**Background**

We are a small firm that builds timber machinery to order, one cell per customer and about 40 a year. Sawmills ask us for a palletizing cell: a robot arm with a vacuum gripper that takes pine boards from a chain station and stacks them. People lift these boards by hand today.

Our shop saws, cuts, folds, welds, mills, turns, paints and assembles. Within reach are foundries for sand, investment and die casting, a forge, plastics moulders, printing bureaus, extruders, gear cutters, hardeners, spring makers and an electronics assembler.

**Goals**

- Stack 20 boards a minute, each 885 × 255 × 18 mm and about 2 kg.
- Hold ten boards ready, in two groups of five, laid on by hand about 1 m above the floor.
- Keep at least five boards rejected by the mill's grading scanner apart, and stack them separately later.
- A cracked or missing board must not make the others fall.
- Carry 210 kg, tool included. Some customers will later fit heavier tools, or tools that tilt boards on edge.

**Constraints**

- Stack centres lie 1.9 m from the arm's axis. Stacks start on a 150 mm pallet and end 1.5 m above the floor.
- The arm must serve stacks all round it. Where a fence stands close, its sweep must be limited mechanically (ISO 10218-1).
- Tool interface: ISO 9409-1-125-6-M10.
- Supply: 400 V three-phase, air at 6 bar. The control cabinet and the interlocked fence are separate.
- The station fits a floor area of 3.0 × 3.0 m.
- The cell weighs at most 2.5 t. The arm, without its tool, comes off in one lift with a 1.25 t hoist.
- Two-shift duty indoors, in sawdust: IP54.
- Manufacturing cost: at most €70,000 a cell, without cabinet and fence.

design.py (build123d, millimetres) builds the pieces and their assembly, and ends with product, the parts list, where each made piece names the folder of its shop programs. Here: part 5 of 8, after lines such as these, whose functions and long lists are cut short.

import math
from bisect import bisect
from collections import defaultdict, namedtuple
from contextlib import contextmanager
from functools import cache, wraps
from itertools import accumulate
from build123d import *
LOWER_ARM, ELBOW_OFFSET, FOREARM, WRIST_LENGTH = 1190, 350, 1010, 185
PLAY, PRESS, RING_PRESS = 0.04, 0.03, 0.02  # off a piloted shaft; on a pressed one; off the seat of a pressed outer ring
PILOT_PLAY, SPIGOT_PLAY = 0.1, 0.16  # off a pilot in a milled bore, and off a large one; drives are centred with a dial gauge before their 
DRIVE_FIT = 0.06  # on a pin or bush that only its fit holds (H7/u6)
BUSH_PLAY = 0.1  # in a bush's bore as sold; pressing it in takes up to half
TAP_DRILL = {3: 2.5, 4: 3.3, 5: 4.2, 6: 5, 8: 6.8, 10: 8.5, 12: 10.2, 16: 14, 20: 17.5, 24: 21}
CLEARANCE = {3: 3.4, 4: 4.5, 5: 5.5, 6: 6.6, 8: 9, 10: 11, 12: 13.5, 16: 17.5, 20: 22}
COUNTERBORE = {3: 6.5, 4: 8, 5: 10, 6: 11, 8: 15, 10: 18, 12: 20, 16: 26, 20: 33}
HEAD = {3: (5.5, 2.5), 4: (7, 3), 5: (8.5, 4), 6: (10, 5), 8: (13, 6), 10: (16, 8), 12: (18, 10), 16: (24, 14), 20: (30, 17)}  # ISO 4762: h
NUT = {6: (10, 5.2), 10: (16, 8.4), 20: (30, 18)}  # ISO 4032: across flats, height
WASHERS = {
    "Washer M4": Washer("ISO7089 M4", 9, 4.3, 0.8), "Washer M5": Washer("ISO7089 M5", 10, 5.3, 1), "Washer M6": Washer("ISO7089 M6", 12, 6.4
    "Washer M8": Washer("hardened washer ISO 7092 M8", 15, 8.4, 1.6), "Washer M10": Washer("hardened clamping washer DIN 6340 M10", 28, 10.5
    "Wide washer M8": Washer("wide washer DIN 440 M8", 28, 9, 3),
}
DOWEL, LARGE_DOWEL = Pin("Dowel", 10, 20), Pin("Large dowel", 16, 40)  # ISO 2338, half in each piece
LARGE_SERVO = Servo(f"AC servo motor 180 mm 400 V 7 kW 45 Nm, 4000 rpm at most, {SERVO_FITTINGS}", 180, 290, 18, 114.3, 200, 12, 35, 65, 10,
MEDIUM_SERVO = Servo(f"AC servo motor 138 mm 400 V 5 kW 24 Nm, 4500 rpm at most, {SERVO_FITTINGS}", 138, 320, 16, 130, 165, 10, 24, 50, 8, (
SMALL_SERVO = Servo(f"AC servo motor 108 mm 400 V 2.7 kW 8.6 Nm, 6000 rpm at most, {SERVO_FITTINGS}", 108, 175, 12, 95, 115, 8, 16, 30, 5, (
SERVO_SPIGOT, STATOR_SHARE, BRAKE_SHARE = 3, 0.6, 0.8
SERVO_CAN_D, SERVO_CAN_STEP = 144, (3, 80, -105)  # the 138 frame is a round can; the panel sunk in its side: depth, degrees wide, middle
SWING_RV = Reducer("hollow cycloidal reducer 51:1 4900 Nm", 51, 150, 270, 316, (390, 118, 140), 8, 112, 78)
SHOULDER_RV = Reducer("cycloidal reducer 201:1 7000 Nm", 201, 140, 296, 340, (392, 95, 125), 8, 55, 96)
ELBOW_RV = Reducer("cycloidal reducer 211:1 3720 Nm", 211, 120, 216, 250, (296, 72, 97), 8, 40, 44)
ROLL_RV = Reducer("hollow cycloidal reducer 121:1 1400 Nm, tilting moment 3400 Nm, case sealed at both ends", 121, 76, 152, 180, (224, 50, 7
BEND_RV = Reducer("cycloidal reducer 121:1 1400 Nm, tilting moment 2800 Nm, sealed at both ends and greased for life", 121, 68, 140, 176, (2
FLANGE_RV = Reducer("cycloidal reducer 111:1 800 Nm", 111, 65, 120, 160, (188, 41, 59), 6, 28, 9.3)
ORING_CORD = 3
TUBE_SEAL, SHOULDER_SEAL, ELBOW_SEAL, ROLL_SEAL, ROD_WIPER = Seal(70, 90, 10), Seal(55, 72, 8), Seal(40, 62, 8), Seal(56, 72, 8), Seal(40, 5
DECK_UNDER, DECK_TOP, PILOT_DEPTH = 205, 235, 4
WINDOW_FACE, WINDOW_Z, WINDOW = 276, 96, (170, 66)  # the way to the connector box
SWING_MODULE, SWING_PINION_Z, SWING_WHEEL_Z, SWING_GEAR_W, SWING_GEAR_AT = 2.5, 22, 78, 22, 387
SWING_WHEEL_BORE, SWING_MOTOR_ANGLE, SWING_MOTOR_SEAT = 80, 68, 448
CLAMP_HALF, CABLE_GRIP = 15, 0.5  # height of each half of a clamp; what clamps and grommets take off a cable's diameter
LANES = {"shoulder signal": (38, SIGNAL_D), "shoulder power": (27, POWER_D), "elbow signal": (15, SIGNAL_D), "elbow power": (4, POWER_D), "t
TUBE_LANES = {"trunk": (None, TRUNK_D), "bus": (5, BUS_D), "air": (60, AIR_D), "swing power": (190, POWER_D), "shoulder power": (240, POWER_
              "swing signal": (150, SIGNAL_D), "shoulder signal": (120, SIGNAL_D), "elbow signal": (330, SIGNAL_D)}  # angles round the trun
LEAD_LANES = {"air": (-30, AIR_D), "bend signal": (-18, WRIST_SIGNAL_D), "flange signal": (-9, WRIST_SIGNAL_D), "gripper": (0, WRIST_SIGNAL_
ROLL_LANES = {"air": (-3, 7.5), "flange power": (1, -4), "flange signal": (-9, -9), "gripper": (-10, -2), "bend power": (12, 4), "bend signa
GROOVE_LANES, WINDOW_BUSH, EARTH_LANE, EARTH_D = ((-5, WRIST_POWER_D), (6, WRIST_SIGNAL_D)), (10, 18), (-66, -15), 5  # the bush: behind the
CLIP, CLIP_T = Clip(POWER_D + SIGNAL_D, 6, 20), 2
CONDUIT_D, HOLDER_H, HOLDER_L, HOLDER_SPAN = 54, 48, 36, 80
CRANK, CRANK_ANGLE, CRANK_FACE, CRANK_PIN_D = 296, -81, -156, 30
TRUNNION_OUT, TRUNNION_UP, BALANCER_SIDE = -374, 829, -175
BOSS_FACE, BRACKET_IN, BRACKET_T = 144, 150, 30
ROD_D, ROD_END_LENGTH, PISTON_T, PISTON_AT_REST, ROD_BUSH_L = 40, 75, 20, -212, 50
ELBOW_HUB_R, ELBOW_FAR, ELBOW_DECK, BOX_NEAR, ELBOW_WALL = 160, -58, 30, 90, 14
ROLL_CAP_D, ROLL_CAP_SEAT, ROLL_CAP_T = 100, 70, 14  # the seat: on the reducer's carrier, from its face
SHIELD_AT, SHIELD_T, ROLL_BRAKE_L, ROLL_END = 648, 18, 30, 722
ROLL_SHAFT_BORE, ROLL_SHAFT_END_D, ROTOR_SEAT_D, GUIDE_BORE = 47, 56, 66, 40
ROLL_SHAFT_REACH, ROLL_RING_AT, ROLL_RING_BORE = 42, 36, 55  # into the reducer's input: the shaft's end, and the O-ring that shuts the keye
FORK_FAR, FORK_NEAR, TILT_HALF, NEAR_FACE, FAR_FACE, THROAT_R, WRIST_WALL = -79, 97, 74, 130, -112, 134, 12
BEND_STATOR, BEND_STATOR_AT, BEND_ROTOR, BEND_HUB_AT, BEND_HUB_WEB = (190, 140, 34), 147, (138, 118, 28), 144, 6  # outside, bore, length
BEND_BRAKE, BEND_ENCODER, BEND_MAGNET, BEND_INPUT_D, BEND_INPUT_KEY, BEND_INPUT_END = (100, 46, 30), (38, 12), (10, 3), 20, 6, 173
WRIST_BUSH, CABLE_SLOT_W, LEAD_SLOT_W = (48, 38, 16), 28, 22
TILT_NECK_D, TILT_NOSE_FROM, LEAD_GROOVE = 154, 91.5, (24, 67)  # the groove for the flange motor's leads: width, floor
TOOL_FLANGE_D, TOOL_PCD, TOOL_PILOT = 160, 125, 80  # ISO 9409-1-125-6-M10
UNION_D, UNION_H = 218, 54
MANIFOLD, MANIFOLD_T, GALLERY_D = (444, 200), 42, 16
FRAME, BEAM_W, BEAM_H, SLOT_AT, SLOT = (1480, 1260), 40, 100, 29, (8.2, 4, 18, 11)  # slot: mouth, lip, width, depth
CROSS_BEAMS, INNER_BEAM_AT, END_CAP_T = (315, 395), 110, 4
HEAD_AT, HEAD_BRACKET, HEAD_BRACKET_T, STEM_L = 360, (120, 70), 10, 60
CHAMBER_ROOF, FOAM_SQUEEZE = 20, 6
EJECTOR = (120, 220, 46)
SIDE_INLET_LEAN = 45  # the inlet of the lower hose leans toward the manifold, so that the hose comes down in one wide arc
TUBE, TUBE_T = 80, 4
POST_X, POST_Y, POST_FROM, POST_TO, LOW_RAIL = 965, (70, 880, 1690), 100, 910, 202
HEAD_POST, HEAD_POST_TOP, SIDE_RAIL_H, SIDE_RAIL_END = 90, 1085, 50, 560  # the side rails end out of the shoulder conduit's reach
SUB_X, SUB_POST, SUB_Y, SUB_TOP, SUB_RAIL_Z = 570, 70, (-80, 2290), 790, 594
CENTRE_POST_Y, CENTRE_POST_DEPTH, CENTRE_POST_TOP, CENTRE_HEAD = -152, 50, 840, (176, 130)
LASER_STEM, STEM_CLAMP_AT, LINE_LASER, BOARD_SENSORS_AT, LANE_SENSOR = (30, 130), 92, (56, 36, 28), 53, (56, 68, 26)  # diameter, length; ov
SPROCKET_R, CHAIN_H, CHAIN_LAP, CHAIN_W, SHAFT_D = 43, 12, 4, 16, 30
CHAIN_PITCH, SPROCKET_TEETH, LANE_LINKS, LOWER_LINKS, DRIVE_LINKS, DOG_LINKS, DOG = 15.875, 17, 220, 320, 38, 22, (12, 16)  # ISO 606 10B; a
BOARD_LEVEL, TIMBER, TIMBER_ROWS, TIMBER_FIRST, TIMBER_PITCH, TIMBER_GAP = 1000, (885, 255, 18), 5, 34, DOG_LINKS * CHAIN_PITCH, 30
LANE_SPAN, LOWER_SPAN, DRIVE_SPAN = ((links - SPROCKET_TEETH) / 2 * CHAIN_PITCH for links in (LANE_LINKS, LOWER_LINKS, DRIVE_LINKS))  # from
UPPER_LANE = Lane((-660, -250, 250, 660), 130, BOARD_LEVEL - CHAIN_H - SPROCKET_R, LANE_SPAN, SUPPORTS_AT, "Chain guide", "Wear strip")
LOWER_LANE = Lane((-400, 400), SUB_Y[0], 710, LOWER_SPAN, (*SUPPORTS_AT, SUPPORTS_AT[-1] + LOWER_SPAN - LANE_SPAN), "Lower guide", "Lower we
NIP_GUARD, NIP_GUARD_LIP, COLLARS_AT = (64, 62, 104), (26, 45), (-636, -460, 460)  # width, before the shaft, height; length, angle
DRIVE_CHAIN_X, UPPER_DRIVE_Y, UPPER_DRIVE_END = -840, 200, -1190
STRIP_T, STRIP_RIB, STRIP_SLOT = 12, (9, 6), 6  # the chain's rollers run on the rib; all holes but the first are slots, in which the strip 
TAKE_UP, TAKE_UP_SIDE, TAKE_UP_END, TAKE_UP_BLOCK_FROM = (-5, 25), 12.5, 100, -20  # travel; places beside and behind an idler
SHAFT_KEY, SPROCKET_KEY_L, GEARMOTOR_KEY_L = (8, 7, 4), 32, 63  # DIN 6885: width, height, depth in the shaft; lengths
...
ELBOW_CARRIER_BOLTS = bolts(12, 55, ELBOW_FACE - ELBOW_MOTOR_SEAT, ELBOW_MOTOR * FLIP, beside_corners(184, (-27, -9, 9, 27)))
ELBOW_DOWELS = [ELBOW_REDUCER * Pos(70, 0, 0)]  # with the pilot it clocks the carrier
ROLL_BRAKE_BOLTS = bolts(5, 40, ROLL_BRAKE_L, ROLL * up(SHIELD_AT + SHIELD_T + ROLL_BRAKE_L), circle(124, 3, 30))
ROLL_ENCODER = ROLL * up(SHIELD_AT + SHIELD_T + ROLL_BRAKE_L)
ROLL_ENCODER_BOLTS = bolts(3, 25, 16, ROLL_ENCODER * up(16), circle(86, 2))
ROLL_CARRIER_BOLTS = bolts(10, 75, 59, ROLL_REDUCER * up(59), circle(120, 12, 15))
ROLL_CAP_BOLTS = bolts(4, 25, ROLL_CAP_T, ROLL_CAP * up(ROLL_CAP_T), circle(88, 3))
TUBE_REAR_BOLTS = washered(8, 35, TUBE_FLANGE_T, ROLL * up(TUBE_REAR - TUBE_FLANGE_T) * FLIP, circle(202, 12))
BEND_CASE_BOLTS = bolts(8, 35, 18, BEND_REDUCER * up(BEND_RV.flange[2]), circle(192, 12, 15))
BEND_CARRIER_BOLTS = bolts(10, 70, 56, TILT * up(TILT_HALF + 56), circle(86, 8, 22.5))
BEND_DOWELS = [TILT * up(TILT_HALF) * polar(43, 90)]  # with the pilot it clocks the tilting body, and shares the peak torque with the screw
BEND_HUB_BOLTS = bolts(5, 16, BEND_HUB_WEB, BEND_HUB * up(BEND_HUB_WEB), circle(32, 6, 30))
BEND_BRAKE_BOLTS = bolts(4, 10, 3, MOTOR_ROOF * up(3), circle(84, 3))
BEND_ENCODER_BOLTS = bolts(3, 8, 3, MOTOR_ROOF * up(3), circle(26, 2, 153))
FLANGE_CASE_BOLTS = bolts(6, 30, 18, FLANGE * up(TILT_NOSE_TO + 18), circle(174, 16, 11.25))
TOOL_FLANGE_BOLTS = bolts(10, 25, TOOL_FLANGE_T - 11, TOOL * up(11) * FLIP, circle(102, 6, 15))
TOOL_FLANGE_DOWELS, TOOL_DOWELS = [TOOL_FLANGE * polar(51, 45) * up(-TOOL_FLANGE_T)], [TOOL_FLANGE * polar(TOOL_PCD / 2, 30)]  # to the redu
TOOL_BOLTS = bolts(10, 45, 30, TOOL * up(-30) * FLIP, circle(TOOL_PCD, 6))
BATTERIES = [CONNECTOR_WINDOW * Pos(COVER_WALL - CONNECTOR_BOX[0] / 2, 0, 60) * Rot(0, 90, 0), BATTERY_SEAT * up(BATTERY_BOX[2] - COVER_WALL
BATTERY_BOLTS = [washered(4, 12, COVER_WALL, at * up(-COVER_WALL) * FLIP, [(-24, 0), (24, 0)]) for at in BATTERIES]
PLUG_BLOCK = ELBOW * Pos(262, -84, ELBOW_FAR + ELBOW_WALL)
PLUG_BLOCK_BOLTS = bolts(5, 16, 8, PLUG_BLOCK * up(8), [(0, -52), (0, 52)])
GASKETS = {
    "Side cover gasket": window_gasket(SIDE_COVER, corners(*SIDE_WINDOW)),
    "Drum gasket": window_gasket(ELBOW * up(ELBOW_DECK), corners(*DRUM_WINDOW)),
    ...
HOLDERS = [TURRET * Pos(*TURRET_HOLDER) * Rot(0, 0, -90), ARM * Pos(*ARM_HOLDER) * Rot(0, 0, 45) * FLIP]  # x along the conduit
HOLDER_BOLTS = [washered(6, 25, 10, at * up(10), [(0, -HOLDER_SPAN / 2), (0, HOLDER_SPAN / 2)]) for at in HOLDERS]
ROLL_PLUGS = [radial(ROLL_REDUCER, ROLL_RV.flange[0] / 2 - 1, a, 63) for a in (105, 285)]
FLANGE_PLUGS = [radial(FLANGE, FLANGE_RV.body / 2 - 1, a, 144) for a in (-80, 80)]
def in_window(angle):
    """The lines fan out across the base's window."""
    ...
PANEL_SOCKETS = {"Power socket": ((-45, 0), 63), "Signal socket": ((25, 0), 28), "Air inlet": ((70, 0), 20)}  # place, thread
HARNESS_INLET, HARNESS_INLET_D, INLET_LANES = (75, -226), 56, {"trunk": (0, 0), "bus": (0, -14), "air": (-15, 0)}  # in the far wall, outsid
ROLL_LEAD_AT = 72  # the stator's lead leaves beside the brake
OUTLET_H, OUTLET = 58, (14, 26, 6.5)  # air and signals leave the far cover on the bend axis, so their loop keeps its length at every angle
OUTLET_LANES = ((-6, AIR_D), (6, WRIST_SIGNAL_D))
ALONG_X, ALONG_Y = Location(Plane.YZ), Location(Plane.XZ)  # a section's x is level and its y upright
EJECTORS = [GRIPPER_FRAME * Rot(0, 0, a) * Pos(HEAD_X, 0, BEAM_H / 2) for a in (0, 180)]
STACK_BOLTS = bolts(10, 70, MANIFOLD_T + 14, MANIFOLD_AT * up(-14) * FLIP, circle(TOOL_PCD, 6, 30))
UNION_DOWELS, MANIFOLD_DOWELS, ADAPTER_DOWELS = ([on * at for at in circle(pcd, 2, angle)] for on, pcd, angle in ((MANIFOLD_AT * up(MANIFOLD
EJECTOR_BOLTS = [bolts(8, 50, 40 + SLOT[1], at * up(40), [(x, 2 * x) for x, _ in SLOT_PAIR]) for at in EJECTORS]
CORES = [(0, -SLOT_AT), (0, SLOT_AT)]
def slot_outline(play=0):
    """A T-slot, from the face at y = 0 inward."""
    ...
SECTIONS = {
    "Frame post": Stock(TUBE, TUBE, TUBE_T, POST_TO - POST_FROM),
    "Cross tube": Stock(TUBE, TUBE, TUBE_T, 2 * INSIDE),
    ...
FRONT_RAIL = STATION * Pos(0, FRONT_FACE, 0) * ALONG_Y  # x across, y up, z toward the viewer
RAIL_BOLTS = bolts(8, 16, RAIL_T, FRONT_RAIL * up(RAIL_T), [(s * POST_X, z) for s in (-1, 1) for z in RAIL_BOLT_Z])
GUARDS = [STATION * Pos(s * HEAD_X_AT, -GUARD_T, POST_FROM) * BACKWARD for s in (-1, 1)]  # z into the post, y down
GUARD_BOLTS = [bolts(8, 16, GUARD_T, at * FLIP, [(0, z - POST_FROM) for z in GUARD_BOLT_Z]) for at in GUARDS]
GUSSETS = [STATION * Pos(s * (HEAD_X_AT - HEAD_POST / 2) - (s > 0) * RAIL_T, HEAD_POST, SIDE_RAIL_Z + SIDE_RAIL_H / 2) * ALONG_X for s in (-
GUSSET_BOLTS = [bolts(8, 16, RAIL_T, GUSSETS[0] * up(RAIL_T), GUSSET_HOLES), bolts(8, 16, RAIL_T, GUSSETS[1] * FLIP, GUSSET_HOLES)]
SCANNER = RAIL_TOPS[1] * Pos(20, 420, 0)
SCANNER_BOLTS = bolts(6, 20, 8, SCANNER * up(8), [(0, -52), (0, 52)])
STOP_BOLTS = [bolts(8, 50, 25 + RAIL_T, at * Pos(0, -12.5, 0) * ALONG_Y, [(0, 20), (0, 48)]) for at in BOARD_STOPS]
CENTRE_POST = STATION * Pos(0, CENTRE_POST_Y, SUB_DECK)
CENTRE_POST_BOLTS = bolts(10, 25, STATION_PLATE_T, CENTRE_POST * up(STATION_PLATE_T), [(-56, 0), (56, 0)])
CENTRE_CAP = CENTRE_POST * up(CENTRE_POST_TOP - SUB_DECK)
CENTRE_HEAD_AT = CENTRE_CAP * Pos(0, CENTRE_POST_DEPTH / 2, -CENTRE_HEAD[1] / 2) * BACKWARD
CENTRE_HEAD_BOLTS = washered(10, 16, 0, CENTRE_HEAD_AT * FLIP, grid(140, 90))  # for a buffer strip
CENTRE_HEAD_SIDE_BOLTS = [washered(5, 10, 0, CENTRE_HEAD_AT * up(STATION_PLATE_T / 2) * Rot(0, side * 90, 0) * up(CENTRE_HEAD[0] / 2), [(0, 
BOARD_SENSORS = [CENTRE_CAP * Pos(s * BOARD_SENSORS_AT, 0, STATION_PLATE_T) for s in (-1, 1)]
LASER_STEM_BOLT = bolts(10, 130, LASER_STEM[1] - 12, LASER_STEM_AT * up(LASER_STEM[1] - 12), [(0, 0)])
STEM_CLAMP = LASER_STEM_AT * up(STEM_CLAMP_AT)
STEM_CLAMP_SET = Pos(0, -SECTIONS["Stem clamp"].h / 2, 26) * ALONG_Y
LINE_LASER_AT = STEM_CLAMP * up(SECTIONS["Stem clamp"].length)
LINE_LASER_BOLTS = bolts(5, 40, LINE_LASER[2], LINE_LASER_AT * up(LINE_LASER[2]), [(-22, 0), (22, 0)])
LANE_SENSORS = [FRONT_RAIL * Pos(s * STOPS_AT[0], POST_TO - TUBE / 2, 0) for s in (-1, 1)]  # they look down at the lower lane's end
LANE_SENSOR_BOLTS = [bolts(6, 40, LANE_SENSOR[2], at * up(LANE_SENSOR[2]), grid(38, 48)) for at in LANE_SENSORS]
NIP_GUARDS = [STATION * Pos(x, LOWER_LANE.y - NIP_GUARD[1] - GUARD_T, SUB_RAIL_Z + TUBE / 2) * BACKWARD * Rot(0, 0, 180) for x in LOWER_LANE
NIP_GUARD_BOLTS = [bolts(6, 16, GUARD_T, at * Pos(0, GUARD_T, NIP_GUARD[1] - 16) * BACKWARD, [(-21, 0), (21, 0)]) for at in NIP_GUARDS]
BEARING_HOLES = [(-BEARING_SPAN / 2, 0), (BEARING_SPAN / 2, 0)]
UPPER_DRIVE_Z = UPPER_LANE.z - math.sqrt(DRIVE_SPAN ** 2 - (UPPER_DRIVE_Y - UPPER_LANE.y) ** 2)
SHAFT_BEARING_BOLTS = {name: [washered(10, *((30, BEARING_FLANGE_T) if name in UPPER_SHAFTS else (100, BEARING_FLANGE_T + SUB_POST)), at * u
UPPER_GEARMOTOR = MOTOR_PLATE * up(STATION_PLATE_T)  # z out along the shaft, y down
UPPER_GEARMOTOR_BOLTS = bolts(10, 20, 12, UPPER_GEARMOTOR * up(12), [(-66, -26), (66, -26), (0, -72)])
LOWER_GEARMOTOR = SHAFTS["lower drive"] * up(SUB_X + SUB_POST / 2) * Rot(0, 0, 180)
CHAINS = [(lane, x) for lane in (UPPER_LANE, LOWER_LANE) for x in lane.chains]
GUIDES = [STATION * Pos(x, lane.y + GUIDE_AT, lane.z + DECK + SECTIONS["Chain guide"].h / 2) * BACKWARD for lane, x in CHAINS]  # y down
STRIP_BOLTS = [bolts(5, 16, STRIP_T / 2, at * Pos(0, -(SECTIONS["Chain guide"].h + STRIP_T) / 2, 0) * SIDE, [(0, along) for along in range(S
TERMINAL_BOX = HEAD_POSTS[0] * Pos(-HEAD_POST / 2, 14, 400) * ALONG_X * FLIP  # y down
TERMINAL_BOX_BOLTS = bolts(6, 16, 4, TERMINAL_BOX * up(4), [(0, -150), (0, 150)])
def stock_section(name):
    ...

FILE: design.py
@piece
def make_centre_post_foot():
    with BuildPart() as part:
        pad(oblong(144, 70, 6), 0, STATION_PLATE_T)
        drill([up(STATION_PLATE_T)], 12, STATION_PLATE_T)  # vent
        clear(CENTRE_POST_BOLTS, CENTRE_POST)
    return part.part


@piece
def make_centre_head():
    with BuildPart() as part:
        pad(oblong(*CENTRE_HEAD, 6), 0, STATION_PLATE_T)
        tap(CENTRE_HEAD_BOLTS, CENTRE_HEAD_AT, through=STATION_PLATE_T)
        for screws in CENTRE_HEAD_SIDE_BOLTS:
            tap(screws, CENTRE_HEAD_AT)
    return part.part


@piece
def make_centre_cap():
    with BuildPart() as part:
        pad(belt(corners(-CENTRE_HEAD[0] / 2, -CENTRE_POST_DEPTH / 2, CENTRE_HEAD[0] / 2, CENTRE_POST_DEPTH / 2 + STATION_PLATE_T, 6)), 0, STATION_PLATE_T)
        tap(LASER_STEM_BOLT, CENTRE_CAP, through=STATION_PLATE_T)
        thread([within(CENTRE_CAP, at) for at in BOARD_SENSORS], 12, STATION_PLATE_T, through=True, fine=True)
    return part.part


@piece
def make_laser_stem():
    (d, length), grip = LASER_STEM, LASER_STEM_BOLT.grip
    with BuildPart() as part:
        turn([(CLEARANCE[10], 0), (d, 0), (d, length), (COUNTERBORE[10], length), (COUNTERBORE[10], grip), (CLEARANCE[10], grip)])
    return part.part


@piece
def make_stem_clamp():
    block = SECTIONS["Stem clamp"]
    with BuildPart() as part:
        pad(stock_section("Stem clamp"), 0, block.length)
        mill(up(block.length - 8) * FLIP, LASER_STEM[0] + PILOT_PLAY, block.length - 7, mouth=block.length - 8)
        thread([STEM_CLAMP_SET], 8, 12, through=True)
        tap(LINE_LASER_BOLTS, STEM_CLAMP)
    return part.part


@piece
def make_side_gusset():
    with BuildPart() as part:
        pad(polygon([(-86, 25), (-86, -58), (60, -58), (290, -8), (290, 25)]), 0, RAIL_T)
        clear(GUSSET_BOLTS[0], GUSSETS[0])
    return part.part


@piece
def make_rail_cap():
    with BuildPart() as part:
        turn([(CLEARANCE[8], 0), (110, 0), (130, 10), (130, 20), (110, 28), (COUNTERBORE[8], 28), (COUNTERBORE[8], 18), (CLEARANCE[8], 18)])
    return part.part


def bend_quarter(t, r):
    """The section of a square bend of inside radius r, round the origin in the first quarter."""
    return ((disc(2 * (r + t)) - disc(2 * r)) & polygon([(0, 0), (r + t, 0), (r + t, r + t), (0, r + t)])).faces()[0]


GUARD_INSIDE, GUARD_LIFT = HEAD_POST + 0.6, 8
GUARD_LENGTH = GUARD_TOP - POST_FROM - GUARD_LIFT


@piece
def make_post_guard():
    t, flat = GUARD_T, GUARD_INSIDE / 2 - GUARD_T
    with BuildPart() as part:
        for on in (SIDE * up(GUARD_LIFT), SIDE * up(GUARD_LIFT + GUARD_LENGTH) * Rot(0, 180, 0)):
            pad(polygon([(0, 0), (flat, 0), (flat, t), (0, t)]), 0, GUARD_LENGTH, on)
            pad(Pos(flat, 2 * t, 0) * Rot(0, 0, -90) * bend_quarter(t, t), 0, GUARD_LENGTH, on)
            pad(polygon([(flat + t, 2 * t), (flat + 2 * t, 2 * t), (flat + 2 * t, GUARD_FLANGE), (flat + t, GUARD_FLANGE)]), 0, GUARD_LENGTH, on)
        clear(GUARD_BOLTS[0], GUARDS[0])
    return part.part


@piece
def make_nip_guard():
    """It stands before a head sprocket of the lower lane, with a foot under it and a lip over it."""
    t, (width, foot, height), (lip, angle) = GUARD_T, NIP_GUARD, NIP_GUARD_LIP
    across = Rot(0, -90, 0)  # x toward the sprocket, y up
    head = Pos(2 * t, height, 0) * Rot(0, 0, -angle)
    with BuildPart() as part:
        for face in (polygon([(0, 2 * t), (t, 2 * t), (t, height), (0, height)]), Pos(2 * t, 2 * t, 0) * Rot(0, 0, 180) * bend_quarter(t, t), polygon([(2 * t, 0), (foot, 0), (foot, t), (2 * t, t)]),
                     head * (Rot(0, 0, 180) * bend_quarter(t, t) & Rot(0, 0, 90 + angle) * bend_quarter(t, t)).faces()[0], head * polygon([(-2 * t, 0), (-t, 0), (-t, lip), (-2 * t, lip)])):
            pad(face, -width / 2, width / 2, across)
        clear(NIP_GUARD_BOLTS[0], NIP_GUARDS[0])
        drill([Pos(0, height - 18, t)], 12, t)  # for the oil can
        drill([Pos(s * SPROCKET_SET.position.Z, LOWER_LANE.z - NIP_GUARDS[0].position.Z, t) for s in (-1, 1)], 10, t)  # for the sprocket's set screw
    return part.part


RAIL_HALF, RAIL_FOLD_HALF, RAIL_RADIUS = POST_X + 36, 905, 5


def rail_web():
    """The flat of the front rail below its fold, with a gusset and a relief at each end."""
    fold, low = RAIL_TOP - RAIL_T - RAIL_RADIUS, BOARD_LEVEL - RAIL_H
    half = [(RAIL_FOLD_HALF, fold), (RAIL_FOLD_HALF, fold - 4), (RAIL_FOLD_HALF + 6, fold - 4), (RAIL_FOLD_HALF + 6, BOARD_LEVEL + 13), (RAIL_HALF, BOARD_LEVEL + 13), (RAIL_HALF, 806), (POST_X - 12, 806), (POST_X - 75, low)]
    return [*half, *((-x, y) for x, y in half[::-1])]


@piece
def make_front_rail():
    fold = RAIL_TOP - RAIL_T - RAIL_RADIUS
    across = Pos(0, fold, -RAIL_RADIUS) * Location(Plane.YZ)
    with BuildPart() as part:
        pad(polygon(rail_web()), 0, RAIL_T)
        pad(bend_quarter(RAIL_T, RAIL_RADIUS), -RAIL_FOLD_HALF, RAIL_FOLD_HALF, across)
        depth = RAIL_FLANGE - RAIL_T - RAIL_RADIUS
        pad(polygon([(RAIL_RADIUS, 0), (RAIL_RADIUS + RAIL_T, 0), (RAIL_RADIUS + RAIL_T, -depth), (RAIL_RADIUS, -depth)]), -RAIL_FOLD_HALF, RAIL_FOLD_HALF, across)
        clear(RAIL_BOLTS, FRONT_RAIL)
        drill([Pos(s * x, z, RAIL_T) for s in (-1, 1) for x, z in ((985, 965), (928, 959))], CLEARANCE[8], RAIL_T)
        for screws in STOP_BOLTS:
            clear(screws, FRONT_RAIL)
    return part.part


# ================================================================ bought parts
RUN = 0.1  # between the fixed and the turning part of a bought unit


def hexagon(across):
    return polygon([tuple(polar(across / math.sqrt(3), 60 * k).position)[:2] for k in range(6)])


@piece
def make_screw(m, length):
    head, key = HEAD[m]
    with BuildPart() as part:
        turn([(0, -length), (m, -length, min(0.6, 0.12 * m)), (m, 0), (head, 0), (head, m, 0.1 * m), (0, m)], edge=0)
        pad(hexagon(key), 0.45 * m, m, mode=CUT)
    return part.part


@piece
def make_set_screw(m, length):
    with BuildPart() as part:
        turn([(0, -length), (m, -length, 0.6), (m, 0), (0, 0)], edge=0)
        pad(hexagon(m / 2), -0.39 * length, 0, mode=CUT)
    return part.part


@piece
def make_nut(m):
    across, high = NUT[m]
    with BuildPart() as part:
        pad(hexagon(across), 0, high)
        pad(disc(m), 0, high, mode=CUT)
    return part.part


@piece
def make_insert(m, hole, length):
    with BuildPart() as part:
        turn(sleeve(hole + PRESS, 0, -length, 0), edge=0)
        thread([HERE], m, length, through=True)
    return part.part


@piece
def make_ring(outside, bore, width, edge=0.3):
    with BuildPart() as part:
        turn(sleeve(outside, bore, 0, width), edge)
    return part.part


def race(ball):
    return ball.bore + 0.32 * (ball.outside - ball.bore)


def make_inner_ring(ball):
    return make_ring(race(ball), ball.bore, ball.width, 0)


def make_outer_ring(ball):
    return make_ring(ball.outside, race(ball) + RUN, ball.width)


@piece
def make_lip_seal(seal):
    with BuildPart() as part:
        turn([(seal.outside, 0), (seal.outside, seal.width), (seal.bore + 3, seal.width), (seal.bore, 2), (seal.bore + 3, 0), (seal.bore + 5, 0), (seal.bore + 6, seal.width - 2), (seal.outside - 3, seal.width - 2), (seal.outside - 3, 0)], edge=0)
    return part.part


def groove_d(reducer):
    return reducer.body - 1.6 * ORING_CORD


@piece
def make_o_ring(bore):
    with BuildPart() as part:
        Torus((bore + ORING_CORD) / 2, ORING_CORD / 2)
    return part.part


@piece
def make_bush():
    with BuildPart() as part:
        turn(sleeve(36 + DRIVE_FIT, 30 + BUSH_PLAY, 0, BRACKET_T))
    return part.part


@piece
def make_key(width, height, length):
    with BuildPart() as part:
        pad(oblong(length, width, width / 2 - 0.01), 0, height)
    return part.part


def servo_body(servo):
    """The housing's section: round, or square with its corners cut back for the screws."""
    if servo is MEDIUM_SERVO:
        return disc(SERVO_CAN_D)
    across = servo.pcd - HEAD[servo.m][0] - 3
    return (oblong(servo.frame, servo.frame, 4) & Rot(0, 0, 45) * oblong(across, across, 4)).faces()[0]


def servo_sockets(servo):
    """The power and the signal socket, z pointing out of them."""
    if servo is SMALL_SERVO:
        return [Pos(-6, y, -BRAKE_SHARE * servo.length - 11) * Rot(0, 90, 0) for y in (-41, 41)]  # angled, on the rear face
    return [Pos(servo.frame / 2 + 12, 0, -share * servo.length) * Rot(0, 90, 0) for share in (0.7, 0.9)]


@piece
def make_servo_stator(servo):
    back, journal = -STATOR_SHARE * servo.length, servo.shaft + 6 + RUN
    with BuildPart() as part:
        pad(oblong(servo.frame, servo.frame, servo.frame / 7), -servo.flange, 0)
        pad(servo_body(servo), back, -servo.flange)
        pad(disc(servo.pilot - PILOT_PLAY), 0, SERVO_SPIGOT)
        if servo is MEDIUM_SERVO:
            deep, wide, middle = SERVO_CAN_STEP
            pad(kidney(SERVO_CAN_D / 2, 2 * deep, wide, 2), back, -servo.flange - 12, Rot(0, 0, middle), CUT)
        add(spun([(0, back), (journal, back), (journal, back + 12), (0.56 * servo.frame, back + 12), (0.56 * servo.frame, -20), (journal, -20), (journal, SERVO_SPIGOT), (0, SERVO_SPIGOT)]), mode=CUT)
        drill(circle(servo.pcd, 4, 45), CLEARANCE[servo.m], servo.flange)
    return part.part


@piece
def make_servo_rotor(servo):
    back, journal, magnets = -STATOR_SHARE * servo.length, servo.shaft + 6, 0.56 * servo.frame - 2
    with BuildPart() as part:
        turn([(0, 14 - servo.length), (journal, 14 - servo.length), (journal, back + 12 + RUN), (magnets, back + 12 + RUN), (magnets, -20 - RUN), (journal, -20 - RUN), (journal, SERVO_SPIGOT), (servo.shaft, SERVO_SPIGOT), (servo.shaft, servo.shaft_length), (0, servo.shaft_length)])
        pad(oblong(servo.shaft_length - 12, servo.key - PLAY, servo.key / 2 - 0.1), 0, key_top(servo.shaft, servo.key), up(servo.shaft_length / 2 + 4) * Rot(0, 90, 0))
        thread([up(servo.shaft_length)], *servo.end)
    return part.part


@piece
def make_servo_brake(servo):
    with BuildPart() as part:
        pad(servo_body(servo), -BRAKE_SHARE * servo.length, -STATOR_SHARE * servo.length)
        if servo is SMALL_SERVO:
            for socket, d in zip(servo_sockets(servo), (20, 14)):
                pad(disc(d), -18, 0, socket)
                pad(oblong(14, d - 2, 2), -18, -6, socket * Pos(-6, 0, 0))
        else:
            pad(disc(30), -14, 0, servo_sockets(servo)[0])
        pad(disc(servo.shaft + 8), -servo.length, 0, mode=CUT)
    return part.part


@piece
def make_servo_encoder(servo):
    front, across = -BRAKE_SHARE * servo.length, {SMALL_SERVO: 56, MEDIUM_SERVO: SERVO_CAN_D}.get(servo, servo.frame - 4)
    with BuildPart() as part:
        turn([(0, -servo.length), (0.7 * across, -servo.length), (0.72 * across, 6 - servo.length), (across, 7 - servo.length, 3), (across, front), (servo.shaft + 8, front), (servo.shaft + 8, 12 - servo.length), (0, 12 - servo.length)])
        if servo is not SMALL_SERVO:
            pad(disc(20), -18, 0, servo_sockets(servo)[1])
    return part.part


# Each reducer: where its case and its carrier stand, their screws, whether those are tapped into them, and the height of its O-ring
Mount = namedtuple("Mount", "case carrier case_bolts case_tapped carrier_bolts carrier_tapped o_ring")
MOUNTS = {
    SWING_RV: Mount(SWING_REDUCER, SWING_REDUCER, SWING_CASE_BOLTS, False, SWING_CARRIER_BOLTS, True, 145),
    SHOULDER_RV: Mount(SHOULDER_REDUCER, SHOULDER_REDUCER, SHOULDER_CASE_BOLTS, True, SHOULDER_CARRIER_BOLTS, True, 133),
    ELBOW_RV: Mount(ELBOW_REDUCER, ELBOW_REDUCER, ELBOW_CASE_BOLTS, False, ELBOW_CARRIER_BOLTS, True, 109),
    ROLL_RV: Mount(ROLL_REDUCER, ROLL_REDUCER, TUBE_REAR_BOLTS, True, ROLL_CARRIER_BOLTS, False, 0),
    BEND_RV: Mount(BEND_REDUCER, BEND_REDUCER, BEND_CASE_BOLTS, False, BEND_CARRIER_BOLTS, False, 34),
    FLANGE_RV: Mount(FLANGE_REDUCER, FLANGE_REDUCER, FLANGE_CASE_BOLTS, False, TOOL_FLANGE_BOLTS, True, 0),
}

UNION_STAY_BOLT = bolts(6, 16, 11, radial(FLANGE, FLANGE_RV.body / 2 + 11, 15, 146), [(0, 0)])


def carrier_side(reducer, more):
    middle, d = reducer.height / 2, reducer.carrier + more
    return [(d, middle - 4 - more / 2), (d + 3, middle - 4 - more / 2), (d + 3, middle + 4 + more / 2), (d, middle + 4 + more / 2)]


def input_side(reducer, more):
    middle, d = reducer.height * 0.8, reducer.input + more
    return [(d, middle - 2 - more / 2), (d + 3, middle - 2 - more / 2), (d + 3, middle + 2 + more / 2), (d, middle + 2 + more / 2)]


@piece
def make_reducer_case(reducer):
    mount, (flange, low, high), body = MOUNTS[reducer], reducer.flange, reducer.body - SPIGOT_PLAY
    top = reducer.height + 5 * (reducer is ROLL_RV)
    collar = [(body, low), (flange, low), (flange, high), (body, high)]
    with BuildPart() as part:
        turn([(reducer.carrier + RUN, reducer.case_from), (body, reducer.case_from), *collar, (body, top), (reducer.carrier + RUN, top), *carrier_side(reducer, RUN)[::-1]])
        if mount.o_ring:
            add(spun(sleeve(body + 1, groove_d(reducer), mount.o_ring - 2, mount.o_ring + 2)), mode=CUT)
        if mount.case_tapped:
            tap(mount.case_bolts, mount.case, through=high - low)
        else:
            clear(mount.case_bolts, mount.case)
        if reducer is FLANGE_RV:
            tap(UNION_STAY_BOLT, mount.case)
        for plug in {ROLL_RV: ROLL_PLUGS, FLANGE_RV: FLANGE_PLUGS}.get(reducer, []):
            port = within(mount.case, plug)
            thread([port], 10, math.hypot(port.position.X, port.position.Y) - reducer.carrier / 2 + 1, through=True, above=2)
    return part.part


@piece
def make_reducer_carrier(reducer):
    mount, d, top = MOUNTS[reducer], reducer.carrier - SPIGOT_PLAY, reducer.height - 1 - 5 * (reducer is ROLL_RV)
    with BuildPart() as part:
        turn([(reducer.input + RUN, 0), (d, 0), (d, 6), (reducer.carrier, 7), *carrier_side(reducer, 0), (reducer.carrier, top), (reducer.input + RUN, top), *input_side(reducer, RUN)[::-1]])
        if mount.carrier_tapped:
            tap(mount.carrier_bolts, mount.carrier)
        else:
            clear(mount.carrier_bolts, mount.carrier, sunk=top - mount.carrier_bolts.grip + 1)
        if reducer is ROLL_RV:
            tap(ROLL_CAP_BOLTS, mount.carrier)
        elif reducer is FLANGE_RV:
            dowel_holes(TOOL_FLANGE_DOWELS, mount.carrier)
        elif reducer in (ELBOW_RV, BEND_RV):
            dowel_holes(ELBOW_DOWELS if reducer is ELBOW_RV else BEND_DOWELS, mount.carrier, FLIP)
    return part.part


@piece
def make_reducer_input(reducer):
    d, collar = reducer.input, input_side(reducer, 0)
    with BuildPart() as part:
        if reducer is SWING_RV:
            top = SWING_GEAR_AT - DECK_TOP
            turn([(76, 10), (d, 10), *collar, (d, top), (SWING_WHEEL_BORE - PLAY, top), (SWING_WHEEL_BORE - PLAY, top + 6), (76, top + 6)])
            tap(SWING_WHEEL_BOLTS, SWING_REDUCER)
        elif reducer is ROLL_RV:
            turn([(ROLL_SHAFT_END_D, 1), (d, 1), *collar, (d, ROLL_CAP_SEAT - 5), (ROLL_SEAL.bore, ROLL_CAP_SEAT - 5), (ROLL_SEAL.bore, ROLL_CAP_SEAT + 5), (50, ROLL_CAP_SEAT + 5), (50, ROLL_SHAFT_REACH + 1), (ROLL_SHAFT_END_D, ROLL_SHAFT_REACH + 1)])
            pad(disc(ROLL_SHAFT_END_D + 1.6 * ORING_CORD), ROLL_RING_AT - 2, ROLL_RING_AT + 2, mode=CUT)
            keyway(ROLL_SHAFT_END_D, 8, 1, 30)
        elif reducer is BEND_RV:
            seat, end, (magnet, _) = BEND_HUB_AT - TILT_HALF, BEND_INPUT_END - TILT_HALF, BEND_MAGNET
            turn([(0, 8), (d, 8), *collar, (d, seat), (BEND_INPUT_D - PLAY, seat), (BEND_INPUT_D - PLAY, end), (magnet + PLAY, end, 0), (magnet + PLAY, end - 1), (0, end - 1)])
            pad(oblong(end - seat - 2, BEND_INPUT_KEY - 2 * RUN, 2.8), 0, key_top(BEND_INPUT_D, BEND_INPUT_KEY), up((seat + end) / 2 - 0.5) * Rot(0, 90, 0))
            tap(BEND_HUB_BOLTS, BEND_REDUCER)
        else:
            servo, motor = {SHOULDER_RV: (LARGE_SERVO, SHOULDER_MOTOR), ELBOW_RV: (MEDIUM_SERVO, ELBOW_MOTOR), FLANGE_RV: (SMALL_SERVO, FLANGE_MOTOR)}[reducer]
            on = within(MOUNTS[reducer].carrier, motor)
            ends = (6, on.position.Z - 5) if reducer is FLANGE_RV else (on.position.Z + 5, reducer.height - 8)
            turn([(0, ends[0]), (d, ends[0]), *collar, (d, ends[1]), (0, ends[1])])
            pad(disc(servo.shaft + PLAY / 2), 0, servo.shaft_length + 2, on, CUT)
            keyway(servo.shaft, servo.key, 0, servo.shaft_length + 2, on)
    return part.part


BRAKE_DISC = (80, -26, -21)  # diameter, from, to


@piece
def make_bend_brake():
    (outside, bore, length), (d, low, high) = BEND_BRAKE, BRAKE_DISC
    with BuildPart() as part:
        turn([*sleeve(outside, bore, -length, 0), (bore, high + RUN), (d + RUN, high + RUN), (d + RUN, low - RUN), (bore, low - RUN)])
        pad(oblong(outside, 8, 1), -7, 0, Pos(-outside / 2, 0, 0), CUT)  # the way for the encoder's lead
        tap(BEND_BRAKE_BOLTS, MOTOR_ROOF)
    return part.part


@piece
def make_bend_brake_disc():
    d, low, high = BRAKE_DISC
    with BuildPart() as part:
        turn([(BEND_INPUT_D, low - 5), (36, low - 5), (36, low), (d, low), (d, high), (36, high), (36, high + 4), (BEND_INPUT_D, high + 4)])
        keyway(BEND_INPUT_D, BEND_INPUT_KEY, low - 5, high + 4)
    return part.part


@piece
def make_bend_encoder():
    d, length = BEND_ENCODER
    with BuildPart() as part:
        turn(sleeve(d, 0, -length, 0))
        tap(BEND_ENCODER_BOLTS, MOTOR_ROOF)
    return part.part


@piece
def make_roll_brake():
    back = SHIELD_AT + SHIELD_T
    with BuildPart() as part:
        turn([(70, back), (134, back), (134, back + ROLL_BRAKE_L), (70, back + ROLL_BRAKE_L), (70, back + 17 + RUN), (110 + RUN, back + 17 + RUN), (110 + RUN, back + 11 - RUN), (70, back + 11 - RUN)])
        clear(ROLL_BRAKE_BOLTS, ROLL)
        tap(ROLL_ENCODER_BOLTS, ROLL, through=12.9)
        pad(disc(20), back, back + ROLL_BRAKE_L, polar(ROLL_LEAD_AT, 90), CUT)
    return part.part


@piece
def make_roll_brake_disc():
    back = SHIELD_AT + SHIELD_T
    with BuildPart() as part:
        turn([(ROLL_SHAFT_END_D, back + 2), (68, back + 2), (68, back + 11), (110, back + 11), (110, back + 17), (68, back + 17), (68, back + 26), (ROLL_SHAFT_END_D, back + 26)])
    return part.part


@piece
def make_roll_encoder():
    with BuildPart() as part:
        turn([(66 + RUN, 0), (100, 0), (100, 16), (66 + RUN, 16), (66 + RUN, 10 + RUN), (72 + RUN, 10 + RUN), (72 + RUN, 6 - RUN), (66 + RUN, 6 - RUN)], edge=0)
        clear(ROLL_ENCODER_BOLTS, ROLL_ENCODER)
    return part.part


@piece
def make_roll_encoder_ring():
    with BuildPart() as part:
        turn([(ROLL_SHAFT_END_D, 1), (66, 1), (66, 6), (72, 6), (72, 10), (66, 10), (66, 15), (ROLL_SHAFT_END_D, 15)], edge=0)
    return part.part


@piece
def make_rod_end():
    """Its eye's axis is x; its shank points down."""
    eye = Rot(0, 90, 0)
    with BuildPart() as part:
        pad(disc(74), -13, 13, eye)
        add(spun([(0, -ROD_END_LENGTH - 40), (24, -ROD_END_LENGTH - 40), (24, -ROD_END_LENGTH), (36, -ROD_END_LENGTH), (36, -ROD_END_LENGTH + 16), (24, -ROD_END_LENGTH + 20), (24, -30), (0, -30)]))
        add(spun([(0, -14), (42 + RUN, -14), (42 + RUN, -8), (47 + RUN, -3), (47 + RUN, 3), (42 + RUN, 8), (42 + RUN, 14), (0, 14)], eye), mode=CUT)
    return part.part


@piece
def make_rod_end_ring():
    half = CRANK_FACE - BALANCER_SIDE
    with BuildPart() as part:
        turn([(CRANK_PIN_D, -half), (42, -half), (42, -8), (47, -3), (47, 3), (42, 8), (42, half), (CRANK_PIN_D, half)])
    return part.part


@piece
def make_socket(name):
    d = PANEL_SOCKETS[name][1]
    with BuildPart() as part:
        turn([(0, -18), (d, -18), (d, 0), (d + 8, 0), (d + 8, 5), (d, 5), (d, 26), (d - 6, 26), (d - 6, 6), (0, 6)])
    return part.part


def make_socket_nut(name):
    d = PANEL_SOCKETS[name][1]
    return make_ring(d + 8, d, 5, 0)


@piece
def make_battery():
    with BuildPart() as part:
        pad(oblong(62, 36, 6), 0, 18)
        tap(BATTERY_BOLTS[0], BATTERIES[0])
    return part.part


@piece
def make_plug_block():
    with BuildPart() as part:
        pad(oblong(56, 120, 6), 0, 8)
        pad(oblong(56, 86, 6), 8, 64)
        clear(PLUG_BLOCK_BOLTS, PLUG_BLOCK)
    return part.part


UNION_PORTS = [FLANGE * Rot(0, 0, a) * Pos(UNION_D / 2 + 14, 0, WRIST_LENGTH + 32) * Rot(0, 90, 0) for a in (-35, 35)]


@piece
def make_union_housing():
    stay, top = within(FLANGE, UNION_STAY_BOLT.places[0]), WRIST_LENGTH + 1
    with BuildPart() as part:
        turn([(TOOL_FLANGE_D + RUN, top), (UNION_D, top, 4), (UNION_D, top + UNION_H - 3, 2), (TOOL_FLANGE_D + RUN, top + UNION_H - 3), (TOOL_FLANGE_D + RUN, top + 30 + RUN), (170, top + 30 + RUN), (170, top + 20 - RUN), (TOOL_FLANGE_D + RUN, top + 20 - RUN)])
        pad(belt(corners(stay.position.Z - top - 2, -8, 8, 8, 1)), -6, 0, stay)  # torque stay
        for port in UNION_PORTS:
            pad(disc(16), -16, 0, within(FLANGE, port))
        clear(UNION_STAY_BOLT, FLANGE, depth=6)
    return part.part


@piece
def make_union_spindle():
    with BuildPart() as part:
        turn([(GALLERY_D, -UNION_H), (TOOL_FLANGE_D, -UNION_H), (TOOL_FLANGE_D, -31), (169.9, -31), (169.9, -21), (TOOL_FLANGE_D, -21), (TOOL_FLANGE_D, 0), (TOOL_PILOT - PILOT_PLAY, 0), (TOOL_PILOT - PILOT_PLAY, 6), (0, 6), (0, -20), (GALLERY_D, -20)])
        clear(TOOL_BOLTS, TOOL, sunk=UNION_H - TOOL_BOLTS.grip)
        tap(STACK_BOLTS, TOOL)
        dowel_holes(TOOL_DOWELS, TOOL, FLIP)
        hole_and_slot(UNION_DOWELS, TOOL, FLIP)
    return part.part


@piece
def make_harness_grommet():  # slit to lay the lines in
    d = HARNESS_INLET_D
    with BuildPart() as part:
        turn([(0, -2), (d + 10, -2), (d + 10, 0), (d + 0.6, 0), (d + 0.6, ELBOW_WALL + 2), (d - 6, ELBOW_WALL + 2, 1), (d - 6, 5), (0, 5)])
        for line, (down, back) in INLET_LANES.items():
            drill([Pos(-back, down, 5)], LANES[line][1] - CABLE_GRIP, 7)
    return part.part


CABLE_BUSHES = {  # each: its opening, its depth, how much larger it is, and its lines
    "Window bush": ((*WINDOW, 20), WINDOW_BUSH[1], 1.6, [*((*in_window(angle), d) for angle, d in TUBE_LANES.values()), (*EARTH_LANE, EARTH_D)]),
    "Wrist bush": (WRIST_BUSH, 20, 1, [(x, -y, LEAD_LANES[line][1]) for line, (x, y) in ROLL_LANES.items()]),
    "Groove bush": ((LEAD_GROOVE[1] - SMALL_SERVO.frame / 2, LEAD_GROOVE[0], 4), 16, 0.6, [(0, -y, d) for y, d in GROOVE_LANES]),
    "Outlet grommet": (OUTLET, 10, 0.6, [(0, -y, d) for y, d in OUTLET_LANES]),
}


@piece
def make_cable_bush(name):  # slit to lay the lines in
    (width, height, r), depth, tight, lanes = CABLE_BUSHES[name]
    with BuildPart() as part:
        pad(oblong(width + tight, height + tight, r + tight / 2), -depth, 0)
        for x, y, d in lanes:
            drill([Pos(x, y, 0)], d - CABLE_GRIP, depth)
    return part.part


@piece
def make_cable_clip(clip):  # its ring lies along y
    ring = Pos(clip.reach, 0, clip.bore / 2 + CLIP_T) * BACKWARD
    with BuildPart() as part:
        pad(belt(corners(-7, -7, clip.reach, 7, 1)), 0, CLIP_T)
        pad(disc(clip.bore + 2 * CLIP_T - 0.4), -7, 7, ring)
        pad(disc(clip.bore - CABLE_GRIP), -7, 7, ring, CUT)
        drill([up(CLIP_T)], CLEARANCE[clip.m], CLIP_T)
    return part.part


@piece
def make_conduit_holder():
    ring = up(HOLDER_H) * ALONG_X
    with BuildPart() as part:
        pad(oblong(HOLDER_L, HOLDER_SPAN + 16, 6), 0, HOLDER_BOLTS[0].grip)
        pad(oblong(HOLDER_L, 44, 2), 0, HOLDER_H - 16)
        pad(disc(CONDUIT_D + 10), -HOLDER_L / 2, HOLDER_L / 2, ring)
        pad(disc(CONDUIT_D), -HOLDER_L / 2, HOLDER_L / 2, ring, CUT)
        clear(HOLDER_BOLTS[0], HOLDERS[0])
    return part.part


@piece
def make_dowel(pin):
    with BuildPart() as part:
        turn(sleeve(pin.d, 0, 0, pin.length), edge=pin.d / 10)
    return part.part


def make_washer(name):
    return make_ring(*WASHERS[name][1:], 0)


@piece
def make_hose_fitting():
    with BuildPart() as part:
        turn([(12, -9), (20, -9), (20, 0), (28, 0), (28, 18), (20, 18), (20, 6), (12, 6)])
        pad(hexagon(30) - disc(26), 0, 8)
    return part.part


EJECTOR_INLETS = [Pos(-33, -50, EJECTOR[2] + 10), Pos(-25, 0, EJECTOR[2] + 12) * Rot(0, -SIDE_INLET_LEAN, 0)]


@piece
def make_ejector():
    with BuildPart() as part:
        pad(oblong(*EJECTOR[:2], 6), 0, EJECTOR[2])
        for inlet in EJECTOR_INLETS:
            pad(disc(28), -32, 0, inlet)
        for y in (-30, 40):  # silencers
            pad(disc(30), EJECTOR[2], EJECTOR[2] + 14, Pos(30, y, 0))
        clear(EJECTOR_BOLTS[0], EJECTORS[0], sunk=7, depth=40)
    return part.part


@piece
def make_suction_stem():
    with BuildPart() as part:
        coils = [(d, z) for k in range(4) for d, z in ((26, 14 - STEM_L + 8 * k), (32, 18 - STEM_L + 8 * k))]
        turn([(12, -STEM_L - CHAMBER_ROOF), (20, -STEM_L - CHAMBER_ROOF), (20, -STEM_L), (40, -STEM_L), (40, 12 - STEM_L), *coils, (26, -12), (36, -12), (36, 0), (20, 0), (20, 30), (12, 30)])
    return part.part


@piece
def make_slot_nut():
    with BuildPart() as part:
        pad(polygon([(x, -y + SLOT[1]) for x, y in slot_outline(0.3)]), -11, 11, SIDE)
        thread([HERE], 8, 7, through=True)
    return part.part


@piece
def make_post_cap(width):
    inside = width - 2 * TUBE_T
    with BuildPart() as part:
        add(slab(corners(-width / 2, -width / 2, width / 2, width / 2, 2 * TUBE_T), [(0, 0), (4, 0)], top=2))
        pad(oblong(inside + 0.04, inside + 0.04, TUBE_T + 0.02) - oblong(inside - 5, inside - 5, 2), -10, 0)
    return part.part


@piece
def make_end_cap():
    with BuildPart() as part:
        pad(oblong(BEAM_W, BEAM_H, 2), 0, END_CAP_T)
        for at, over in zip(CORES, (0.04, -1)):  # one peg holds; the other only keeps it from turning
            pad(disc(TAP_DRILL[8] + over), -10, 0, Pos(*at, 0))
            pad(disc(13), END_CAP_T, END_CAP_T + 2, Pos(*at, 0))
    return part.part


@piece
def make_flange_bearing():
    with BuildPart() as part:
        pad(belt([(0, 0, 40), (-BEARING_SPAN / 2, 0, 15)]), 0, BEARING_FLANGE_T)
        pad(belt([(0, 0, 40), (BEARING_SPAN / 2, 0, 15)]), 0, BEARING_FLANGE_T)
        add(spun([(0, 0), (80, 0), (74, 30, 3), (0, 30)]))
        add(spun([(0, 0), (44 + RUN, 0), (44 + RUN, 12), (50, 12), (50, 22), (44 + RUN, 22), (44 + RUN, 30), (0, 30)]), mode=CUT)
        drill([Pos(*at, BEARING_FLANGE_T) for at in BEARING_HOLES], BEARING_HOLE_D, BEARING_FLANGE_T)
    return part.part


def set_screw_at(z, outside):
    return up(z) * Rot(0, -90, 0) * up(outside / 2)


BEARING_SET, SPROCKET_SET, GEARMOTOR_SET = set_screw_at(38, 44), set_screw_at(20, 48), set_screw_at(-SUB_POST / 2, 44)


@piece
def make_bearing_insert():
    with BuildPart() as part:
        turn([(SHAFT_D, 2), (44, 2), (44, 12 + RUN), (50 - RUN, 12 + RUN), (50 - RUN, 22 - RUN), (44, 22 - RUN), (44, 46), (SHAFT_D, 46)])
        thread([BEARING_SET], 8, 9, through=True)
    return part.part


@piece
def make_sprocket():
    with BuildPart() as part:
        turn([(SHAFT_D, -5), (2 * SPROCKET_R, -5), (2 * SPROCKET_R, 5), (48, 5), (48, 30), (SHAFT_D, 30)])
        add([prism(disc(9), -6, 6, at) for at in circle(2 * SPROCKET_R, SPROCKET_TEETH)], mode=CUT)
        thread([SPROCKET_SET], 8, 11, through=True)
        keyway(SHAFT_D, SHAFT_KEY[0], -5, 30)
    return part.part


@piece
def make_idler_sprocket():
    with BuildPart() as part:
        turn([(26 + RUN, -6), (52, -6), (52, -5), (2 * SPROCKET_R, -5), (2 * SPROCKET_R, 5), (52, 5), (52, 6), (26 + RUN, 6), (26 + RUN, 3 + RUN), (30 + RUN, 3 + RUN), (30 + RUN, -3 - RUN), (26 + RUN, -3 - RUN)], edge=0)
        add([prism(disc(9), -6, 6, at) for at in circle(2 * SPROCKET_R, SPROCKET_TEETH)], mode=CUT)
    return part.part


@piece
def make_idler_ring():
    with BuildPart() as part:
        turn([(16.2, -TAKE_UP_SIDE), (26, -TAKE_UP_SIDE), (26, -3), (30, -3), (30, 3), (26, 3), (26, TAKE_UP_SIDE), (16.2, TAKE_UP_SIDE)], edge=0)
    return part.part


@piece
def make_chain(kind):
    """About its head shaft: x back, y up."""
    other = (UPPER_DRIVE_Y - UPPER_LANE.y, UPPER_DRIVE_Z - UPPER_LANE.z) if kind == "drive" else (LANE_SPAN if kind == "upper" else LOWER_SPAN, 0)
    wheels, (thick, high) = [(0, 0, SPROCKET_R), (*other, SPROCKET_R)], DOG
    with BuildPart() as part:
        pad(belt(wheels, CHAIN_H) - belt(wheels, -CHAIN_LAP), -CHAIN_W / 2, CHAIN_W / 2)
        pad(belt(wheels), -5.2, 5.2, mode=CUT)  # the teeth run between its side plates
        if kind == "upper":
            for run in (HERE, Pos(LANE_SPAN, 0, 0) * Rot(0, 0, 180)):
                for row in range(TIMBER_ROWS):
                    behind_board = TIMBER_FIRST + TIMBER[1] + row * TIMBER_PITCH - UPPER_LANE.y
                    pad(belt(corners(behind_board, SPROCKET_R + 4, behind_board + thick, SPROCKET_R + CHAIN_H + high, 2)), -CHAIN_W / 2, CHAIN_W / 2, run)
    return part.part


@piece
def make_wear_strip(lane):
    guide, (rib, rise), k = SECTIONS[lane.guide], STRIP_RIB, CHAINS.index((lane, lane.chains[0]))
    half = [(guide.w / 2, 0), (guide.w / 2, STRIP_T), (rib / 2, STRIP_T), (rib / 2, STRIP_T + rise)]
    with BuildPart() as part:
        pad(polygon([(x, -guide.h / 2 - y) for x, y in (*half, *((-x, y) for x, y in half[::-1]))]), 0, guide.length)
        clear(STRIP_BOLTS[k], GUIDES[k], sunk=STRIP_T + rise)
        for at in STRIP_BOLTS[k].places[1:]:
            for wide, floor in ((CLEARANCE[5], -STRIP_T), (COUNTERBORE[5], 0)):
                pad(belt([(0, side * STRIP_SLOT / 2, wide / 2) for side in (-1, 1)]), floor, STRIP_T + rise, within(GUIDES[k], at), CUT)
    return part.part


@piece
def make_foot_stud():
    with BuildPart() as part:
        turn(sleeve(FOOT_STUD[0], 0, -FOOT_STUD[1], 0), edge=0)
    return part.part


def finned_motor(on, d, top, bottom):
    """An upright motor with its ribs and fan cowl; z points down."""
    add(spun([(0, top), (d, top, 4), (d, top + 20), (d - 14, top + 20), (d - 14, bottom - 90), (d, bottom - 90), (d, bottom - 50, 8), (0.6 * d, bottom - 46), (0.56 * d, bottom, 5), (0, bottom)], on))
    add([prism(oblong(12, 5, 1), top + 20, bottom - 90, on * Rot(0, 0, 18 * k) * Pos(d / 2 - 6.5, 0, 0)) for k in range(20)])
    pad(disc(d + 1), (top + bottom) / 2 - 38, (top + bottom) / 2 - 32, on)


def output_bore(depth):
    add(spun([(0, -1), (44 + RUN, -1), (44 + RUN, 6), (50, 6), (50, 16), (44 + RUN, 16), (44 + RUN, depth), (0, depth)]), mode=CUT)


@piece
def make_upper_gearmotor():
    with BuildPart() as part:
        add(spun([(0, 0), (166, 0), (166, 12), (110, 12), (104, 44), (76, 48), (76, 140), (0, 140)]))
        add(slab(corners(-70, -82, 70, 82, 10), [(135, 0), (262, 0)], top=6, bottom=6))
        add(spun([(0, 60), (84, 60), (84, 76, 3), (50, 76), (46, 82), (0, 82)], up(198) * Rot(0, -90, 0)))
        pad(disc(96), 70, 116, up(198) * BACKWARD)
        for on in (*(up(198) * Rot(0, -90, 0) * Pos(x, y, 70) for x, y in grid(100, 124)), up(198) * SIDE * up(82)):  # the cover's screws and the oil plug
            pad(disc(13) - hexagon(6), -1, 4, on)
        finned_motor(up(198) * BACKWARD, 140, 115, 400)
        output_bore(190)
        clear(UPPER_GEARMOTOR_BOLTS, UPPER_GEARMOTOR)
    return part.part


@piece
def make_lower_gearmotor():
    upright = up(108) * BACKWARD
    with BuildPart() as part:
        pad(oblong(66, 150, 14), 0, 30)
        pad(disc(66), 0, 60)
        finned_motor(upright, 150, -60, 250)
        add(spun([(0, -126), (104, -126, 6), (104, -104), (88, -104), (88, -84), (130, -72), (130, -58), (0, -58)], upright))
        output_bore(90)
        tap(SHAFT_BEARING_BOLTS["lower drive"][1], LOWER_GEARMOTOR)
    return part.part

@piece
def make_gearmotor_output():
    with BuildPart() as part:
        turn([(SHAFT_D, -43), (44, -43), (44, 6 + RUN), (50 - RUN, 6 + RUN), (50 - RUN, 16 - RUN), (44, 16 - RUN), (44, 84), (SHAFT_D, 84)])
        thread([GEARMOTOR_SET], 8, 9, through=True)
        keyway(SHAFT_D, SHAFT_KEY[0], -43, 84)
    return part.part


@piece
def make_board_sensor():
    with BuildPart() as part:
        turn([(0, -STATION_PLATE_T), (12, -STATION_PLATE_T), (12, 0), (28, 0), (28, 48, 2), (22, 48), (22, 88, 3), (0, 88)])
        pad(disc(12), 0, 14, up(76) * Rot(SENSOR_AIM - 90, 0, 0))
    return part.part


@piece
def make_lane_sensor():
    width, height, depth = LANE_SENSOR
    with BuildPart() as part:
        add(slab(corners(-width / 2, -height / 2, width / 2, height / 2, 6), [(0, 0), (depth, 0)], top=2))
        pad(disc(26), depth, depth + 3)
        pad(disc(18), height / 2, height / 2 + 4, up(depth / 2) * SIDE)
        clear(LANE_SENSOR_BOLTS[0], LANE_SENSORS[0])
    return part.part


@piece
def make_line_laser():
    width, depth, height = LINE_LASER
    with BuildPart() as part:
        pad(oblong(width, depth, 5), 0, height)
        pad(disc(18), depth / 2, depth / 2 + 10, up(height - 11) * BACKWARD)
        clear(LINE_LASER_BOLTS, LINE_LASER_AT)
    return part.part


@piece
def make_dog_switch():
    with BuildPart() as part:
        turn([(0, -DOG_SWITCH_L - 8), (9, -DOG_SWITCH_L - 8), (9, -DOG_SWITCH_L), (12, -DOG_SWITCH_L), (12, 0), (0, 0)])
    return part.part


@piece
def make_switch_nut():
    with BuildPart() as part:
        pad(hexagon(17), 0, 4)
        thread([up(4)], 12, 4, through=True, fine=True)
    return part.part


@piece
def make_scanner():
    with BuildPart() as part:
        pad(oblong(60, 124, 6), 0, 8)
        pad(oblong(100, 86, 6), 8, 78)
        pad(disc(36), 30, 68, up(56) * Rot(0, SCANNER_AIM - 90, 0))
        clear(SCANNER_BOLTS, SCANNER)
    return part.part


@piece
def make_terminal_box():
    with BuildPart() as part:
        pad(oblong(60, 324, 6), 0, 4)
        pad(oblong(60, 276, 6), 4, 84)
        clear(TERMINAL_BOX_BOLTS, TERMINAL_BOX)
    return part.part


# ================================================================ assembly: every copy, its body and its step
PLACES, BODIES, JOINS = defaultdict(list), {"cell": []}, []
ORDER = []
_benches = [ORDER]
UP, DOWN, RIGHT, LEFT, FRONT, BACK = HERE, FLIP, ALONG_X, ALONG_X * FLIP, ALONG_Y, BACKWARD  # a way is the z of a place
NEAR, FAR = SHOULDER, SHOULDER * FLIP


def xyz(vector):
    return [round(v, 4) for v in vector]


def stand(name, place, body):
    PLACES[name].append(place)
    copy = f"{name}-{len(PLACES[name])}"
    BODIES.setdefault(body, []).append(copy)
    return copy


def step(copies, way=None, travel=0, **more):
    _benches[-1].append({"put": list(copies), **({"from": xyz(direction(way)), "travel": travel} if travel else {}), **more})


def join(kind, copies, others):
    JOINS.extend([copy, other, kind] for copy in copies for other in others)


def put(name, places, body="cell", way=None, travel=0, **joins):
    """One step: these copies come from the way, or else from above their own places, and are joined to others."""
    places = [places] if isinstance(places, Location) else places
    copies = [stand(name, at, body) for at in places]
    step(copies, way or places[0], travel)
    for kind, others in joins.items():
        join(kind, copies, others)
    return copies


def put_unit(parts, way=None, travel=0):
    """The parts (name, place, body) of one bought unit."""
    copies = [stand(*part) for part in parts]
    step(copies, way, travel)
    return [[copy] for copy in copies]


def heads(screws):
    return [at * up(WASHERS[screws.washer].thickness if screws.washer else 0) for at in screws.places]


def screw(body, *sets, travel=0):
    for screws in sets:
        if screws.washer:
            put(screws.washer, screws.places, body, travel=travel or screws.length + 5)
        put(f"Screw M{screws.m}x{screws.length}", heads(screws), body, travel=travel or screws.length + 5)


def put_dowels(places, body, into, pin=DOWEL, side=HERE):
    """They are pressed into the piece under the places; with side=FLIP, into the one over them."""
    put(pin.name, [at * side * up(-pin.length / 2) for at in places], body, travel=pin.length, press=[into])


def put_plugs(places, body):
    for at in places:
        put("Grease plug", at, body, travel=20)


def put_blanks(places, body):
    put("Blanking plug", places, body, travel=20)


def put_gasket(name, body, casting, travel=10):
    put(name, GASKETS[name].seat, body, travel=travel, glue=[f"{casting}-1"])


def nut_places(sets, turned=HERE):
    return [at * up(-screws.grip) * turned for screws in sets for at in screws.places]


def nuts(body, *sets, travel=30):
    for screws in sets:
        put(f"Nut M{screws.m}", nut_places([screws], FLIP), body, travel=travel)


def screw_from_beside(body, screws):
    """Screws under an overhang come in from outside their circle."""
    middle = sum((at.position for at in screws.places), Vector()) / len(screws.places)
    for at, head in zip(screws.places, heads(screws)):
        way_out = [xyz(direction(at) * (screws.length + 5)), xyz((at.position - middle).normalized() * 400)]
        if screws.washer:
            step([stand(screws.washer, at, body)], path=way_out)
        step([stand(f"Screw M{screws.m}x{screws.length}", head, body)], path=way_out)


def set_screw(place, wall, body):
    """Its tip bears on the shaft under a hub's wall."""
    put("Set screw M8x8", place * up(8 - wall), body, travel=20)
